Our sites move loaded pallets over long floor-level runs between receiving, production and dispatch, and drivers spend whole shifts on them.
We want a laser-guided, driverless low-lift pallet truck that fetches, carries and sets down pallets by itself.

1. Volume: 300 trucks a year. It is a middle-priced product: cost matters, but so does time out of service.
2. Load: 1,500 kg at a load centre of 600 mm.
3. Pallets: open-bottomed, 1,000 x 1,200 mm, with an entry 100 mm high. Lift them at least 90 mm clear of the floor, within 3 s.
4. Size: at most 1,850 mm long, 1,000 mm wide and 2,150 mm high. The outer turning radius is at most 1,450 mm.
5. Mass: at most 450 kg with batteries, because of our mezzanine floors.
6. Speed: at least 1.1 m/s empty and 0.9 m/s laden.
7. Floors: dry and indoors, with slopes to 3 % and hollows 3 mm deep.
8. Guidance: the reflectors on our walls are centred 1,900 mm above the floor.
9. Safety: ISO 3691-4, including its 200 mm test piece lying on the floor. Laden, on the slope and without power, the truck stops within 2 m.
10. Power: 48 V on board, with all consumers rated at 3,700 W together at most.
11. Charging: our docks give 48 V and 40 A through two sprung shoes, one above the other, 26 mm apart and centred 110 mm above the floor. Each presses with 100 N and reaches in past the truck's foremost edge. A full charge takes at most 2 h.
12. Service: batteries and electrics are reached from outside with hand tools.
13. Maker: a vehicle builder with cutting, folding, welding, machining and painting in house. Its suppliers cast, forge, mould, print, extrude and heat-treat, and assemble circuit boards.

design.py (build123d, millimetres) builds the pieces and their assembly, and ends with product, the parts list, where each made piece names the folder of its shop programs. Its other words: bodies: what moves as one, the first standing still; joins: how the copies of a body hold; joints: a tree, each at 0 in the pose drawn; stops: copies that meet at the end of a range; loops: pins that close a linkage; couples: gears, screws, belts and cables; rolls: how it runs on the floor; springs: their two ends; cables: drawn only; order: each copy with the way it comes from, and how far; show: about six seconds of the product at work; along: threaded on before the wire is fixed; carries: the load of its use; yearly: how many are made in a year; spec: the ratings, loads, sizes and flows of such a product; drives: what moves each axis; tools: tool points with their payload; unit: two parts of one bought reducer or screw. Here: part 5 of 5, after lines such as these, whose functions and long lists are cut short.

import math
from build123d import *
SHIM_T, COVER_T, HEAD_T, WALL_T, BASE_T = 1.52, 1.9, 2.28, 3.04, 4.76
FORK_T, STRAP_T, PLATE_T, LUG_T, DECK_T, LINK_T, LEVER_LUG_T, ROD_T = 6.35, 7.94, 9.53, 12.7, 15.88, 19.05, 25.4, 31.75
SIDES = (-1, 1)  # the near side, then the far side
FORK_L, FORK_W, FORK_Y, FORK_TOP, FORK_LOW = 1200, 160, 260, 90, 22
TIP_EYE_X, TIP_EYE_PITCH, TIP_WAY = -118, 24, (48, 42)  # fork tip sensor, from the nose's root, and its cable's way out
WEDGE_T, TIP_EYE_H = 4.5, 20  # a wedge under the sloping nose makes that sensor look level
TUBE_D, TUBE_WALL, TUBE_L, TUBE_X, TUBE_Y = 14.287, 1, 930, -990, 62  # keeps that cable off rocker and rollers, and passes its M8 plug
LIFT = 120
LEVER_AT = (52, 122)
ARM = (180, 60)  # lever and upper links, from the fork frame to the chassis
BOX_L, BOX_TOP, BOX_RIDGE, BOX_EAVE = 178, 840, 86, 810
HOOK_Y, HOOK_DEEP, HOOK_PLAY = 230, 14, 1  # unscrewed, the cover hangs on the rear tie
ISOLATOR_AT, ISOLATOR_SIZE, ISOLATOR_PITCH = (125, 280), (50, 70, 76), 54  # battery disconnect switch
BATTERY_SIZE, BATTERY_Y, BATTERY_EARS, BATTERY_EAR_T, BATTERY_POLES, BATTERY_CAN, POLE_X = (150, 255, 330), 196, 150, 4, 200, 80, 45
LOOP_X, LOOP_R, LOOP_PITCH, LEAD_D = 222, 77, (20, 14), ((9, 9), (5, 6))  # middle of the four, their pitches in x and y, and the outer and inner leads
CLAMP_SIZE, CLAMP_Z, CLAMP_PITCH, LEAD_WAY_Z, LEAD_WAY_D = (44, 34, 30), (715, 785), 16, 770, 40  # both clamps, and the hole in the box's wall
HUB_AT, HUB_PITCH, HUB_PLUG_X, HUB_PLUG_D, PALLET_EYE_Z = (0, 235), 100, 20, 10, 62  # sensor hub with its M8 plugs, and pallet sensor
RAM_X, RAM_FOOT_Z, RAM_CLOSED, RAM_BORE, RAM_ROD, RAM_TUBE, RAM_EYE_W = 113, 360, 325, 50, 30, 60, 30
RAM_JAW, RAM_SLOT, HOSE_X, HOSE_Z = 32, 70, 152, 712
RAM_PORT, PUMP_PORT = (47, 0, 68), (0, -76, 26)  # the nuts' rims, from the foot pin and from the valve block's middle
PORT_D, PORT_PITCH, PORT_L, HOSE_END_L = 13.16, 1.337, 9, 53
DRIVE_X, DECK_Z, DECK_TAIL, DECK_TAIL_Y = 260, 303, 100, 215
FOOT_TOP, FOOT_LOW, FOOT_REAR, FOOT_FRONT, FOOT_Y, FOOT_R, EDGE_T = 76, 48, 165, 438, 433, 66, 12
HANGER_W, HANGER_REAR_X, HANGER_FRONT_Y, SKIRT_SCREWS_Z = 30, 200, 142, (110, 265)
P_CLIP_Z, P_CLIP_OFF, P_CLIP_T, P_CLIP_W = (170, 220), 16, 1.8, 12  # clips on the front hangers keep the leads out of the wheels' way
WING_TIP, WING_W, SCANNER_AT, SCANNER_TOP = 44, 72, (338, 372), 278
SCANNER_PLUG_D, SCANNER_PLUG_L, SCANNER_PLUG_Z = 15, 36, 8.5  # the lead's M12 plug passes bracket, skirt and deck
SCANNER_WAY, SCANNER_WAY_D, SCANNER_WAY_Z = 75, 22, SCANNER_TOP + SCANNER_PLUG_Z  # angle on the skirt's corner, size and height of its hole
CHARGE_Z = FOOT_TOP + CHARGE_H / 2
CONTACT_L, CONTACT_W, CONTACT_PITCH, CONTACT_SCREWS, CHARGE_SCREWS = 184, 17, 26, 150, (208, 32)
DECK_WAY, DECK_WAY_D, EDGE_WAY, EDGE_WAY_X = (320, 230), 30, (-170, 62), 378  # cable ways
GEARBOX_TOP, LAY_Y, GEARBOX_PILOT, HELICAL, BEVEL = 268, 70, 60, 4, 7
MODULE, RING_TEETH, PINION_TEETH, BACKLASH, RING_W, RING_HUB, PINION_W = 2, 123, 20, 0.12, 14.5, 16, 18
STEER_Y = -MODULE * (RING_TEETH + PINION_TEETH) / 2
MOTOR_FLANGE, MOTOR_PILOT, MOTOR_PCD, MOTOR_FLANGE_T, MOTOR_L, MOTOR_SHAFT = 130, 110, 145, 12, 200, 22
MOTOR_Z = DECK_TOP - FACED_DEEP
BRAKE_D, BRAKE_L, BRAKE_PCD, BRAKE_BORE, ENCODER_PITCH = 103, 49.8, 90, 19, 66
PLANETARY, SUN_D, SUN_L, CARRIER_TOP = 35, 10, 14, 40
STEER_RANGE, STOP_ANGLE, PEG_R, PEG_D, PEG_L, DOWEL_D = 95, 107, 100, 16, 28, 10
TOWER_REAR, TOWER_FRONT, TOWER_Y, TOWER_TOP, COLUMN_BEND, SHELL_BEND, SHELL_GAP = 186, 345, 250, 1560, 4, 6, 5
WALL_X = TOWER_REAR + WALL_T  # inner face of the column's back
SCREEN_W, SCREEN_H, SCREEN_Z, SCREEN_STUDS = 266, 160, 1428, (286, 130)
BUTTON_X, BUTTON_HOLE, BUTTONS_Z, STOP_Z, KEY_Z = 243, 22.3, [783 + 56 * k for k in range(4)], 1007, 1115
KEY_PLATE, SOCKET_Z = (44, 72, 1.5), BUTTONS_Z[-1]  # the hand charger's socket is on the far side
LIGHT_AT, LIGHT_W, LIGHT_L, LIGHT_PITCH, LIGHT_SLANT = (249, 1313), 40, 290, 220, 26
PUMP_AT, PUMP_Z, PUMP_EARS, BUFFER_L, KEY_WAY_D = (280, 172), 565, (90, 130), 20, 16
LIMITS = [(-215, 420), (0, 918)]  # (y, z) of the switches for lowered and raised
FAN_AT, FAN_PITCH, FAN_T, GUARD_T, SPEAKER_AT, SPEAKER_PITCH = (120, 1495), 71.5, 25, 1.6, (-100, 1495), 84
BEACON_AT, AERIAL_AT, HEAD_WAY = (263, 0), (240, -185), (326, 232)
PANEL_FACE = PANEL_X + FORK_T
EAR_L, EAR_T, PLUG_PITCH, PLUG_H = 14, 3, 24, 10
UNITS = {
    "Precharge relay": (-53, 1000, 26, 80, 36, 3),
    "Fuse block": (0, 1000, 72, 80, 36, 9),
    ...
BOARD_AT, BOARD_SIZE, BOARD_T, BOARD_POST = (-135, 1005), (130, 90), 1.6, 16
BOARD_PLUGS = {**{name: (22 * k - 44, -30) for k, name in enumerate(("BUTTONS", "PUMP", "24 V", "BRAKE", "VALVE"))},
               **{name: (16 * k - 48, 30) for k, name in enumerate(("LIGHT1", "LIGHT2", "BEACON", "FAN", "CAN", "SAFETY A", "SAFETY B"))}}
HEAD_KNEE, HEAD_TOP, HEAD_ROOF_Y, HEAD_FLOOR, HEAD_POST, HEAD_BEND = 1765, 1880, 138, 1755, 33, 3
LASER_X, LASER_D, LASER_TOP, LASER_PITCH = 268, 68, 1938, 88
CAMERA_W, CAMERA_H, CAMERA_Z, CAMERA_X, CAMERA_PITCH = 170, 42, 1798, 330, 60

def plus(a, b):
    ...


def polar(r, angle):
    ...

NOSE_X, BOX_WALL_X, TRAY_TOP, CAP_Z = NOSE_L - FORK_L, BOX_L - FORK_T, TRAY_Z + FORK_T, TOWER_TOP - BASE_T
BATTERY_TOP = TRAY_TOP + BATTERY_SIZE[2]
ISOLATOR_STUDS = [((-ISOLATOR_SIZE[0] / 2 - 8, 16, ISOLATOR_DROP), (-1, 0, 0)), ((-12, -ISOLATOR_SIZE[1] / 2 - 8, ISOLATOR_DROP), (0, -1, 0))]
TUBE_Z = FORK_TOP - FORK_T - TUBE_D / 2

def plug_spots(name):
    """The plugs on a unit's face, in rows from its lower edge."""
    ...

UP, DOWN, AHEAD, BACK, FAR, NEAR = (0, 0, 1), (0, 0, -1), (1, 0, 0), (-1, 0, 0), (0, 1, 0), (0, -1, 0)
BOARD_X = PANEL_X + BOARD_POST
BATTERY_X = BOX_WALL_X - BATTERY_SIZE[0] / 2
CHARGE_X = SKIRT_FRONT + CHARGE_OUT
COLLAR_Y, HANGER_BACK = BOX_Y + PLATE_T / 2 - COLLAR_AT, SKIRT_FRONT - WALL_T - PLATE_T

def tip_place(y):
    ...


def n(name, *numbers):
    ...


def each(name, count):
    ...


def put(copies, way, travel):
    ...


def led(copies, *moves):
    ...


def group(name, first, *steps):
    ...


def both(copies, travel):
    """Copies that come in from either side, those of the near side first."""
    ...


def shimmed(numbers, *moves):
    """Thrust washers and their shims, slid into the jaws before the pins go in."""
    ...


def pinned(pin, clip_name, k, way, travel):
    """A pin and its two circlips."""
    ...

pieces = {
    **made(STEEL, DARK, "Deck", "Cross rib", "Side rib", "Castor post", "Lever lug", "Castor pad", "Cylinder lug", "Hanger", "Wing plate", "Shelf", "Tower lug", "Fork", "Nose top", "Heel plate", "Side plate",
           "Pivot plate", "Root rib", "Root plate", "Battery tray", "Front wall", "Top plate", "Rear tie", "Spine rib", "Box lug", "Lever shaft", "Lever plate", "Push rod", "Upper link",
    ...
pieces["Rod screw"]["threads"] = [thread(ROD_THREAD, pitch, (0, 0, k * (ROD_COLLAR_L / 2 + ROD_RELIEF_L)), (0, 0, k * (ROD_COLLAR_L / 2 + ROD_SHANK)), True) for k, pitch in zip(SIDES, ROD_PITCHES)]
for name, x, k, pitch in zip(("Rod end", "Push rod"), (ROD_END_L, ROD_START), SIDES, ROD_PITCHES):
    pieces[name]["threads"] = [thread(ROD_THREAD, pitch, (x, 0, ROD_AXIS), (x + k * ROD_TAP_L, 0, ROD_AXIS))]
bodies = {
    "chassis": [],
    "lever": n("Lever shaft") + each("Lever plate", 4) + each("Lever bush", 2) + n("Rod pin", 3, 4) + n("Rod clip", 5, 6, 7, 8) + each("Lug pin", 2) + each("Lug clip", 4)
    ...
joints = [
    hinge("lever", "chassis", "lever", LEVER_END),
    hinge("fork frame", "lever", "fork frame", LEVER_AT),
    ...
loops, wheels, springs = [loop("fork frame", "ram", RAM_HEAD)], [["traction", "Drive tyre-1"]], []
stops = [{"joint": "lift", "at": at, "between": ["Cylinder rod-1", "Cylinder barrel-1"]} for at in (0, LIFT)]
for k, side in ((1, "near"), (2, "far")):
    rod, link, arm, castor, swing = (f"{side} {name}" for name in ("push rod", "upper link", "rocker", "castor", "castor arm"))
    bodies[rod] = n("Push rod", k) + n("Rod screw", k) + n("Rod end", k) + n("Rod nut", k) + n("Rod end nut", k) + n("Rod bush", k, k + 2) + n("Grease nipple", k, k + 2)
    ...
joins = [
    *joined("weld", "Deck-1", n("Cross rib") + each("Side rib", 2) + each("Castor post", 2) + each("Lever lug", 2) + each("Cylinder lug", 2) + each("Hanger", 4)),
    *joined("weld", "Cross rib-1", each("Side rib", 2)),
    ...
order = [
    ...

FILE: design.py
    group("fork frame", n("Heel plate"), put(each("Fork", 2), DOWN, 80), put(each("Nose top", 2), UP, 20), put(each("Nose rim", 2), DOWN, 50),
          put(each("Cable tube", 2) + each("Root rib", 2) + each("Fork boss", 4), DOWN, 70), put(each("Pivot plate", 2), UP, 20), put(each("Root plate", 2), AHEAD, 20), put(n("Battery tray"), UP, 20),
          put(n("Front wall"), AHEAD, 20), put(each("Spine rib", 2), BACK, 180), put(n("Top plate"), UP, 20), put(n("Box lug", 2, 3), BACK, 180), put(n("Box lug", 1, 4), BACK, 180),
          *both(each("Side plate", 2), 30), put(n("Rear tie"), BACK, 20), put(each("Window shield", 2), UP, 20), put(n("Loop arm"), AHEAD, 20), led(n("Lead bush"), (-15, 0, 0), (0, 0, -60), (-170, 0, 0)),
          led(n("Isolator body"), (0, 0, -110), (-180, 0, 0)), put(each("Isolator screw", 2), UP, 20), put(n("Isolator knob"), UP, 20),
          put(n("Wide cable bush"), UP, 12), put(n("Fork cable bush"), FAR, 12), put(n("Fork cable bush", 2), NEAR, 12),
          put(each("Tip wedge", 2), DOWN, 40), put(each("Tip sensor", 2), DOWN, 40), put(each("Tip screw", 4), DOWN, 35),
          put(n("Pallet sensor"), AHEAD, 20), put(n("Lock nut", 4), AHEAD, 55), put(n("Sensor hub"), AHEAD, 30), put(each("Hub screw", 2), AHEAD, 15),
          {**led(["@linkage"], (0, 0, -4), (85, 0, 0), (0, 0, -250)), "turn": {"at": (LEVER_AT[0], 0, LEVER_AT[1]), "axis": NEAR, "angle": 7}},  # the rockers swing up into the forks last
          put(each("Shaft washer", 2), UP, 50), put(each("Shaft shim", 2), UP, 50), led(each("Lever collar", 2), (0, 0, 10), (150, 0, 0)),
          *both(each("Lever pin", 2), 90), *both(each("Lever clip", 2), 5), put(each("Collar screw", 2), AHEAD, 15),
          put(each("Rocker washer", 4), DOWN, 45), *both(each("Rocker pin", 2), 175), put(each("Rocker set screw", 4), DOWN, 15)),
    put(["@fork frame"], BACK, 200), *shimmed((1, 2, 3, 4), (-75, 0, 0), (0, 0, -200)), *pinned("Lug pin", "Lug clip", 1, NEAR, 70), *pinned("Lug pin", "Lug clip", 2, FAR, 70),
    *[group(f"link {k}", n("Upper link", k), put(n("Link bush", k, k + 2), FAR, 25)) for k in (1, 2)],
    *[led([f"@link {k}"], (1.5 * ARM[0], 0, 1.5 * ARM[1])) for k in (1, 2)],
    *shimmed((5, 6, 7, 8), (-50, 0, 0)), *[led(n("Link pin", k), (0, -side * 65, 0), (0, 0, -60), (-150, 0, 0)) for k, side in zip((1, 2), SIDES)], put(n("Link clip", 1, 3), NEAR, 5), put(n("Link clip", 2, 4), FAR, 5),
    *shimmed((9, 10, 11, 12), (50, 0, 0)), *pinned("Link pin", "Link clip", 3, FAR, 65), *pinned("Link pin", "Link clip", 4, NEAR, 65),
    group("cylinder", n("Cylinder barrel") + n("Cylinder rod"), put(n("Hose end"), UP, 15)),  # the hose is screwed on at the bench
    led(["@cylinder"], (0, 0, 10), (-200, 0, 0)), put(each("Eye spacer", 2), BACK, 140),
    *pinned("Foot pin", "Cylinder clip", 1, FAR, 90), put(each("Foot set screw", 2), BACK, 100), put(n("Head pin"), FAR, 110), *both(n("Cylinder clip", 3, 4), 5),
    put(each("Battery", 2), BACK, 190), put(each("Battery screw", 4), BACK, 15),
    put(each("Lead clamp", 2), AHEAD, 150), put(n("Clamp screw", 1, 2), FAR, 45), put(n("Clamp screw", 3, 4), NEAR, 45),
    # covers
    group("contacts", n("Charge plate"), put(each("Charge contact", 2), AHEAD, 10), put(each("Contact sleeve", 4), BACK, 12),
          put(each("Contact washer", 2) + each("Cable lug", 2), BACK, 10), put(each("Contact screw", 4), BACK, 20)),
    put(["@contacts"], AHEAD, 25), put(each("Charge screw", 4), AHEAD, 15),
    group("skirt", n("Skirt"), *[put(n("Skirt cable bush", k), (*polar(1, side * SCANNER_WAY), 0), 10) for k, side in zip((1, 2), SIDES)]),
    put(["@skirt"], AHEAD, 280), put(n("Skirt screw", 1, 2, 3, 4), AHEAD, 15), *both(n("Skirt screw", 5, 6, 7, 8), 15), put(n("Safety edge"), AHEAD, 300),
    *[group(f"scanner {k}", n("Scanner", k), put(n("Scanner bracket", k), UP, 125),
            *[put(copies, (*polar(-1, side * 45), 0), 40) for copies in (n("Scanner washer", 2 * k - 1, 2 * k), n("Scanner screw", 2 * k - 1, 2 * k), n("Scanner plug", k))])
      for k, side in zip((1, 2), SIDES)],
    *[put([f"@scanner {k}"], (*polar(1, side * 45), 0), 120) for k, side in zip((1, 2), SIDES)], put(each("Bracket screw", 4) + each("Jack screw", 4), UP, 20),
    group("shell", n("Front shell"), put(each("Screen stud", 4), AHEAD, 15), put(n("Screen"), BACK, 20), put(each("Screen nut", 4), BACK, 12)),
    put(["@shell"], AHEAD, 170), *both(each("Shell screw", 6), 15),
    group("cover", n("Battery cover"), put(each("Cover hook", 2), DOWN, 40), put(each("Cover grip", 2), BACK, 25)),
    led(["@cover"], (0, 0, HOOK_DEEP + 2), (-100, 0, 0)), put(each("Cover screw", 6), BACK, 15),
]

# Cables
# Rails. 48 V, isolated from the frame: two batteries in series, disconnect switch on the battery box, 125 A fuse, main contactor; traction 40 A (100 A peak),
#   steering 11 A (16 A peak) on a two-core lead with its 20 A fuse, pump 40 A behind its own fuse and contactor. Battery and drive leads are 25 mm2, pump and charging leads 16 mm2.
#   The precharge relay fills the drives' capacitors through 22 ohm (2.4 A) for a second before the main contactor closes.
#   Charging: 48 V, 40 A through a 60 A fuse and the charge contactor, which the motion controller closes only at the dock; elsewhere the contacts are dead.
#   A hand charger in the socket reaches the batteries through a 16 A fuse and no contactor, so it also wakes a flat pack; its plug opens two pilot contacts.
#   24 V, 10 A: the converter, which the key switch turns on, for controllers, computer, switch, IO board and the logic of both drives; they take 190 W.
#   Sensors take 24 V or 5 V through the cable of the unit that reads them.
# Traction motor and encoder: traction drive. Steering motor and encoder: steering drive. Both drives take CAN from the motion controller.
# Brake, lowering valve, pump contactor's coil, light bars, beacon, fan and push buttons: IO board, on CAN; every plug there is latched, and fits only its own header.
# Stop buttons, corner scanners, safety edge, the forks-down switch, the socket's pilot contacts and the second channels of both encoders: safety controller, on CAN.
#   It allows 1.29 m/s with the forks down, 1 m/s with them raised, 0.3 m/s forks first and at the dock, and 0.1 g sideways in curves; floors may slope by 3 %.
#   It picks the scanners' fields by speed, direction and steering angle: 2 m at either top speed, of which the laden truck needs 1.73 m downhill on a worn brake alone.
#   A trip stops pump and valve, and the drive brakes on a watched ramp of 0.9 m/s2 (safe stop 1). At rest, or at once if the ramp is missed, both safe-torque-off inputs drop,
#   and two contacts in series, which the IO board reads back, cut the 24 V of brake, valve and pump. So the truck neither drives nor lifts while somebody stands
#   beside it or a charger is plugged in. The stop buttons then also drop the main contactor, whose mirror contact it reads.
# Steering home and forks-up switches, battery CAN and the hub of the fork tip and pallet sensors: motion controller.
# Navigation laser and aerial: network switch. Screen, camera and speaker: computer.
# Leads are laid from the electrical plate outward, and their M8 and M12 plugs pass every bush and tube; the safety edge's bare end is wired to its plug at the plate.
CABLE_BEND = 3.6  # radius in diameters
RED, BLACK, GREY, YELLOW, GREEN, MOTOR, BLUE = "#c02020 rubber", "black rubber", "grey rubber", "#e0c020 rubber", "#209050 rubber", "#e87818 rubber", "#2858b0 rubber"
POLES_X, POLES_Z, RISER_Z, GATE_Z = BATTERY_X - POLE_X, BATTERY_TOP + 14, 860, 935
LOW_RUN, HIGH_RUN = (LEAD_WAY_Z + k * LOOP_PITCH[1] / 2 for k in SIDES)  # the near side's leads cross the battery box under the far side's
BLOCK_X, BLOCK_Y = BUTTON_X + 15, TOWER_Y - 28  # terminals of the contact blocks


def run(body, d, *corners):
    """Straight runs between these corners, which are rounded."""
    points = [Vector(corner) for corner in corners]
    ways = [(b - a).normalized() for a, b in zip(points, points[1:])]
    through = [(points[0], ways[0])]
    for corner, a, b in zip(points[1:], ways, ways[1:]):
        r, half = CABLE_BEND * d, math.radians(a.get_angle(b)) / 2
        if half > 0.01:
            through += [(corner - a * r * math.tan(half), a), (corner + (b - a).normalized() * r * (1 / math.cos(half) - 1), (a + b).normalized()), (corner + b * r * math.tan(half), b)]
    return [[body, tuple(point), tuple(way)] for point, way in [*through, (points[-1], ways[-1])]]


def wire(d, finish, *corners, body="chassis"):
    return {"d": d, "finish": finish, "through": run(body, d, *corners)}


def plug(name, k):
    if name == "IO board":
        return (BOARD_X + BOARD_T, *plus(BOARD_AT, BOARD_PLUGS[k]))
    y, z, _, _, deep, _ = UNITS[name]
    return (PANEL_FACE + deep + PLUG_H, *plus((y, z), plug_spots(name)[k]))


def feed(d, finish, corners, gate, name, k, lane):
    """From its gate (y, z) a cable keeps to its own lane in front of the electrical plate: upright, then level, then into its plug."""
    _, y, z = end = plug(name, k)
    knee = [(lane, gate[0], z)] if abs(y - gate[0]) > 2.1 * CABLE_BEND * d and abs(z - gate[1]) > 1.4 * CABLE_BEND * d else []
    return wire(d, finish, *corners, (lane, *gate), *knee, (lane, y, z), end)


def patch(d, finish, first, j, second, k, lane):
    return feed(d, finish, [plug(first, j)], plug(first, j)[1:], second, k, lane)


def rising(d, finish, corners, name, k, lane):
    """Comes up from below the shelf."""
    x, y, _ = corners[-1]
    return feed(d, finish, [*corners, (x, y, RISER_Z)], (y, GATE_Z), name, k, lane)


def looped(finish, outer, corners, high, name, k, lane):
    """Leaves the battery box by its bush, turns down through the arm's clamp, and hangs in a U from there to the column's clamp."""
    d, x, r = LEAD_D[not outer][high], LOOP_X + SIDES[high] * LOOP_PITCH[0] / 2, LOOP_R + SIDES[outer] * LOOP_PITCH[1] / 2
    z, foot = (LOW_RUN, HIGH_RUN)[high], CLAMP_Z[0] - CLAMP_SIZE[2] / 2
    cable = rising(d, finish, [(x, r, foot)], name, k, lane)
    return {**cable, "through": run("fork frame", d, *corners, (corners[-1][0], -r, z), (x, -r, z), (x, -r, foot)) + cable["through"]}


def from_pole(y, *corners):
    """Up from a battery's pole, by these corners (x, z)."""
    return [(x, y, z) for x, z in ((POLES_X, POLES_Z), *corners)]


def bridge(d, finish, y, high):
    return wire(d, finish, *[(POLES_X, side * y, POLES_Z + z) for side, z in ((-1, 0), (-1, high), (1, high), (1, 0))], body="fork frame")


def from_block(d, finish, side, z, name, k, lane):
    return feed(d, finish, [(BLOCK_X, side * BLOCK_Y, z)], (side * BLOCK_Y, z), name, k, lane)


def from_socket(d, finish, aside, name, k, lane):
    z = SOCKET_Z - aside
    return feed(d, finish, [(BUTTON_X, BLOCK_Y, z), (BUTTON_X, TOWER_Y - 60, z)], (TOWER_Y - 60, z), name, k, lane)


def from_pump(finish, y, name, k, lane):
    """Steps forward to pass the tower's lugs."""
    return rising(8, finish, [(PUMP_AT[0] + x, PUMP_AT[1] + y, PUMP_Z + z) for x, z in ((38, 172), (38, 190), (47, 235))], name, k, lane)


def from_light(side, k, lane):
    x, z = LIGHT_AT
    return feed(4, GREY, [(x, side * (TOWER_Y - 10), z), (x, side * BLOCK_Y, z)], (side * BLOCK_Y, z), "IO board", k, lane)


def from_scanner(side, k, lane):
    behind = [(*plus((SCANNER_AT[0], side * SCANNER_AT[1]), polar(-r, side * 45)), SCANNER_WAY_Z) for r in (SCANNER_PLUG_L, 88)]
    return rising(5, YELLOW, [*behind, (DECK_WAY[0], side * (DECK_WAY[1] + 9), SCANNER_WAY_Z)], "Safety controller", k, lane)


def from_tip(side):
    y, (x, z) = side * (FORK_Y - TUBE_Y), TIP_WAY
    outlet = [tuple((tip_place(side * FORK_Y) * Pos(ahead, 0, -TIP_EYE_H / 2)).position) for ahead in (12, 40)]
    return wire(4, GREY, *outlet, (NOSE_X + 10, y, 72), (NOSE_X + 45, y, TUBE_Z), (x - 60, y, TUBE_Z), (x, y, z), (x, side * 60, z), (HUB_PLUG_X, side * 25, z + 40), (HUB_PLUG_X, side * 25, HUB_AT[1] - 26), body="fork frame")


def from_contact(finish, k, name, plug_k, lane):
    """Leaves the charge box outside the gearbox's sweep, and rises in the clips on the far hanger."""
    z, x, y = CHARGE_Z + k * CONTACT_PITCH / 2, HANGER_BACK - 10.4 + 4 * k, HANGER_FRONT_Y + P_CLIP_OFF
    return rising(8, finish, [(CHARGE_X - 12, CONTACT_SCREWS / 2 + 9, z), (x, 102, z), (x, y, z), (x, y, 255 + 4 * k), (*plus(DECK_WAY, (5 * k, -1)), 271 + 2 * k)], name, plug_k, lane)


def from_edge(k, lane):
    """Comes up through the foot plate, and rises in the clips on the near hanger."""
    (y, z), clipped_at = EDGE_WAY, (HANGER_BACK - 4.9, -HANGER_FRONT_Y - P_CLIP_OFF)
    return rising(5, YELLOW, [(FOOT_FRONT, y, z), (EDGE_WAY_X, y, z), (EDGE_WAY_X, y, 100), (*clipped_at, 150), (*clipped_at, 245), (DECK_WAY[0], 5 - DECK_WAY[1], 262)], "Safety controller", k, lane)


def from_head(d, finish, corners, shift, name, k, lane):
    x, y = plus(HEAD_WAY, shift)
    return feed(d, finish, [*corners, (x, y - 40, HEAD_FLOOR + 36), (x, y, HEAD_FLOOR + 18), (x, y, 1500)], (y, 1440), name, k, lane)

def screen_lead(aside, low):
    """Hangs in a loop 570 long, so that the shell can be set down half a metre away before the plug is drawn."""
    lane, (x, y, z) = TOWER_FRONT - 25, plug("Computer", 4)
    return wire(6, BLACK, (lane, y, SCREEN_Z - SCREEN_H / 2 - 10), (lane, y, low), (lane, aside, low), (lane, aside, z), (x + 30, y, z), (x, y, z))


STUD_IN, STUD_OUT = (plus((*ISOLATOR_AT, BOX_TOP - FORK_T), at) for at, _ in ISOLATOR_STUDS)
MOTOR_TOP, STEER_TOP, LASER_PLUG_Z = MOTOR_Z + MOTOR_L, MOTOR_Z + 230, HEAD_TOP - HEAD_T - 27
# Compact hose DN6 for 400 bar, which bends to R45; its lower end sways with the cylinder
RAM_END, PUMP_END = (plus(plus(at, port), (0, 0, HOSE_END_L)) for at, port in (((RAM_X, 0, RAM_FOOT_Z), RAM_PORT), ((*PUMP_AT, PUMP_Z), PUMP_PORT)))
hose = wire(13, BLACK, (HOSE_X, 0, RAM_END[2] + 70), (HOSE_X, 0, HOSE_Z), (PUMP_AT[0], 0, HOSE_Z), (*PUMP_END[:2], HOSE_Z), PUMP_END)
hose["through"].insert(0, ["barrel", RAM_END, UP])
cables = [
    # 48 V
    looped(BLACK, True, from_pole(-BATTERY_Y - BATTERY_POLES / 2, (POLES_X, LOW_RUN)), False, "Fuse block", 4, 305),
    wire(9, RED, (POLES_X, STUD_IN[1], POLES_Z), (POLES_X, *STUD_IN[1:]), STUD_IN, body="fork frame"),
    looped(RED, True, [STUD_OUT, *[(x, STUD_OUT[1] - 33, STUD_OUT[2]) for x in (STUD_OUT[0], 45)]], True, "Fuse block", 7, 333),
    bridge(9, RED, BATTERY_Y - BATTERY_POLES / 2, 40),
    from_contact(RED, 1, "Charge contactor", 2, 305),
    patch(8, RED, "Charge contactor", 0, "Fuse block", 5, 296),
    from_contact(BLACK, -1, "Fuse block", 0, 295),
    from_socket(6, BLACK, 4, "Fuse block", 1, 288),
    patch(4, RED, "Main contactor", 5, "Precharge relay", 2, 341),
    patch(4, RED, "Precharge relay", 0, "Main contactor", 0, 302),
    patch(9, RED, "Fuse block", 3, "Main contactor", 4, 326),
    patch(9, RED, "Main contactor", 3, "Traction drive", 0, 291),
    patch(9, BLACK, "Fuse block", 8, "Traction drive", 7, 337),
    patch(8, BLACK, "Traction drive", 2, "Steering drive", 0, 297),
    patch(8, RED, "Main contactor", 2, "Pump contactor", 1, 287),
    from_pump(RED, 16, "Pump contactor", 2, 320),
    from_pump(BLACK, -8, "Fuse block", 2, 280),
    patch(6, BLACK, "Fuse block", 6, "Converter", 5, 291),
    # motors, brake, encoders and hydraulics
    rising(12, MOTOR, [(DRIVE_X - 5, 76, MOTOR_TOP - 2), (DRIVE_X - 5, 76, 735), (DRIVE_X - 5, 48, 815)], "Traction drive", 4, 322),
    rising(6, GREEN, [(DRIVE_X, -14, MOTOR_TOP + BRAKE_L + 38)], "Traction drive", 3, 329),
    rising(5, GREY, [(DRIVE_X, -BRAKE_D / 2 - 14, MOTOR_TOP + 33), (DRIVE_X, -88, MOTOR_TOP + 33)], "IO board", "BRAKE", 268),
    rising(8, MOTOR, [(DRIVE_X, STEER_Y + 12, STEER_TOP), (DRIVE_X, STEER_Y + 12, 600), (285, -45, 700)], "Steering drive", 3, 283),
    rising(6, GREEN, [(DRIVE_X, STEER_Y - 12, STEER_TOP), (DRIVE_X, STEER_Y - 12, 610), (285, -60, 715)], "Steering drive", 5, 314),
    rising(5, BLUE, [(*plus(PUMP_AT, (37, -86)), PUMP_Z - 7), (PUMP_AT[0] + 37, 60, PUMP_Z - 7)], "IO board", "VALVE", 307),
    patch(4, GREY, "Pump contactor", 0, "IO board", "PUMP", 341),
    hose,
    # 24 V
    patch(5, GREY, "Motion controller", 8, "Converter", 6, 307),
    patch(5, GREY, "Safety controller", 13, "Converter", 2, 328),
    patch(5, GREY, "Computer", 3, "Converter", 8, 300),
    patch(5, GREY, "Converter", 7, "Network switch", 1, 329),
    patch(5, GREY, "IO board", "24 V", "Converter", 3, 339),
    patch(4, GREY, "Traction drive", 5, "Converter", 1, 289),
    patch(4, GREY, "Converter", 4, "Steering drive", 6, 292),
    from_block(4, GREY, -1, KEY_Z, "Converter", 0, 282),
    patch(4, GREY, "Charge contactor", 1, "Motion controller", 6, 314),
    # CAN and Ethernet
    patch(5, GREEN, "Steering drive", 1, "Motion controller", 5, 272),
    patch(5, GREEN, "Traction drive", 1, "Steering drive", 2, 286),
    patch(5, GREEN, "IO board", "CAN", "Motion controller", 0, 274),
    patch(5, GREEN, "Network switch", 2, "Motion controller", 3, 296),
    patch(5, GREEN, "Computer", 0, "Network switch", 4, 287),
    looped(GREEN, False, from_pole(-BATTERY_Y - BATTERY_CAN / 2, (POLES_X, POLES_Z + 16), (32, LOW_RUN - 28), (32, LOW_RUN)), False, "Motion controller", 9, 272),
    bridge(5, GREEN, BATTERY_Y - BATTERY_CAN / 2, 62),
    # safety
    patch(4, YELLOW, "Safety controller", 11, "Traction drive", 6, 307),
    patch(4, YELLOW, "Safety controller", 6, "Steering drive", 4, 302),
    patch(4, YELLOW, "Safety controller", 2, "Main contactor", 1, 335),
    patch(4, YELLOW, "Safety controller", 5, "Precharge relay", 1, 331),
    patch(4, YELLOW, "IO board", "SAFETY B", "Safety controller", 7, 279),
    patch(4, YELLOW, "IO board", "SAFETY A", "Safety controller", 3, 275),
    patch(5, GREEN, "Safety controller", 10, "Motion controller", 4, 281),
    rising(5, YELLOW, [(DRIVE_X, 14, MOTOR_TOP + BRAKE_L + 38), (DRIVE_X, 14, 640), (DRIVE_X + 16, -26, 700)], "Safety controller", 4, 329),
    rising(5, YELLOW, [(DRIVE_X + 18, STEER_Y, STEER_TOP), (DRIVE_X + 18, STEER_Y, 600), (315, -80, 715)], "Safety controller", 9, 318),
    from_block(5, YELLOW, -1, STOP_Z, "Safety controller", 12, 306),
    from_block(5, YELLOW, 1, STOP_Z, "Safety controller", 15, 280),
    from_scanner(-1, 0, 298),
    from_scanner(1, 8, 330),
    from_edge(1, 312),
    rising(4, YELLOW, [(BOX_L + 61, *LIMITS[0]), (308, *LIMITS[0])], "Safety controller", 16, 273),
    from_socket(4, YELLOW, -4, "Safety controller", 14, 313),
    # sensors
    *map(from_tip, SIDES),
    wire(4, GREY, (59, 0, PALLET_EYE_Z), (90, 0, PALLET_EYE_Z), (90, 0, 175), (HUB_PLUG_X, 0, 175), (HUB_PLUG_X, 0, HUB_AT[1] - 26), body="fork frame"),
    looped(GREY, False, [(HUB_PLUG_X, 0, HUB_AT[1] + 26), (HUB_PLUG_X, 0, 600), (66, 0, 680), (66, 0, HIGH_RUN)], True, "Motion controller", 1, 313),
    rising(4, GREY, [(DRIVE_X, PEG_R, GEARBOX_TOP + PEG_L + 60.5)], "Motion controller", 7, 303),
    feed(4, GREY, [(BOX_L + 61, *LIMITS[1])], LIMITS[1], "Motion controller", 2, 313),
    from_head(6, GREEN, [(LASER_X, 63, LASER_PLUG_Z), (LASER_X, 100, LASER_PLUG_Z)], (-5, -2), "Network switch", 3, 329),
    from_head(5, BLACK, [(CAMERA_X - 10, CAMERA_W / 2 + 10, CAMERA_Z), (CAMERA_X - 10, 130, CAMERA_Z)], (4, 0), "Computer", 2, 340),
    feed(4, BLACK, [(*AERIAL_AT, TOWER_TOP - 14), (*AERIAL_AT, 1520)], (AERIAL_AT[1], 1460), "Network switch", 0, 316),
    # controls and signals
    *[wire(4, GREY, (BLOCK_X, -BLOCK_Y, low + 8), (BLOCK_X + 18, -BLOCK_Y, low + 8), (BLOCK_X + 18, -BLOCK_Y, high - 8), (BLOCK_X, -BLOCK_Y, high - 8)) for low, high in zip(BUTTONS_Z, BUTTONS_Z[1:])],
    from_block(5, GREY, -1, BUTTONS_Z[-1] + 8, "IO board", "BUTTONS", 300),
    from_light(-1, "LIGHT1", 287),
    from_light(1, "LIGHT2", 308),
    feed(4, GREY, [(*BEACON_AT, TOWER_TOP - 14), (*BEACON_AT, 1520)], (BEACON_AT[1], 1470), "IO board", "BEACON", 298),
    feed(3, BLACK, [(WALL_X + FAN_T, *plus(FAN_AT, (22, -36)))], plus(FAN_AT, (22, -36)), "IO board", "FAN", 276),
    feed(3, BLACK, [(WALL_X + 34, *SPEAKER_AT)], SPEAKER_AT, "Computer", 1, 307),
    screen_lead(104, 1080),
]

product = {
    "name": "Laser-guided pallet truck",
    "yearly": 300,
    "pieces": pieces,
    "bodies": bodies,
    "joins": joins,
    "joints": joints,
    "loops": loops,
    "couples": [
        {"follows": "pinion", "drive": "steer", "ratio": -RING_TEETH / PINION_TEETH, "between": ["Pinion-1", "Ring gear-1"]},
        {"follows": "steering rotor", "drive": "pinion", "ratio": PLANETARY, "between": ["Steering rotor-1", "Steering output-1"], "unit": True},
        {"follows": "lay shaft", "drive": "traction", "ratio": -BEVEL, "between": ["Gearbox lay shaft-1", "Gearbox output-1"], "unit": True},
        {"follows": "traction rotor", "drive": "lay shaft", "ratio": -HELICAL, "between": ["Gearbox input-1", "Gearbox lay shaft-1"], "unit": True},
    ],
    "stops": stops,
    "springs": springs,
    "drives": [
        {"joint": "traction", "by": ["Traction stator-1", "Traction rotor-1"], "rated": 125, "peak": 310, "speed": 643, "brake": True, "with": "steer"},
        {"joint": "steer", "by": ["Steering case-1", "Steering rotor-1"], "rated": 235, "peak": 340, "speed": 84},  # the drive is limited to 16 A, which teeth, key and stop pins bear
        # At 110 bar, and at the relief valve's 120 bar; it has no brake, and is held by the check valve
        {"joint": "lift", "by": ["Cylinder barrel-1", "Cylinder rod-1"], "rated": 21500, "peak": 23500, "speed": 50, "brake": True},
    ],
    "tools": [{"on": "Fork-1", "at": (-FORK_L / 2, 0, FORK_TOP), "payload_kg": 1500}],
    "carries": [{"on": each("Fork", 2), "newtons": 14700}],
    "rolls": {"along": AHEAD, "wheels": wheels, "driven_by": "traction"},
    "cables": cables,
    "order": order,
    "show": [
        {"move": {"traction": -360}, "seconds": 1},
        {"move": {"lift": LIFT}, "seconds": 2.4},
        {"move": {"traction": 0}, "seconds": 1},
        {"move": {"steer": 90}, "seconds": 1.1},
        {"move": {"steer": 0, "lift": 0}, "seconds": 2.4},
    ],
    "spec": {"grams": 390000, "size": [FORK_L + FOOT_FRONT + EDGE_T, 2 * (FOOT_Y + EDGE_T), LASER_TOP], "volts": 48, "watts": 3700},
}
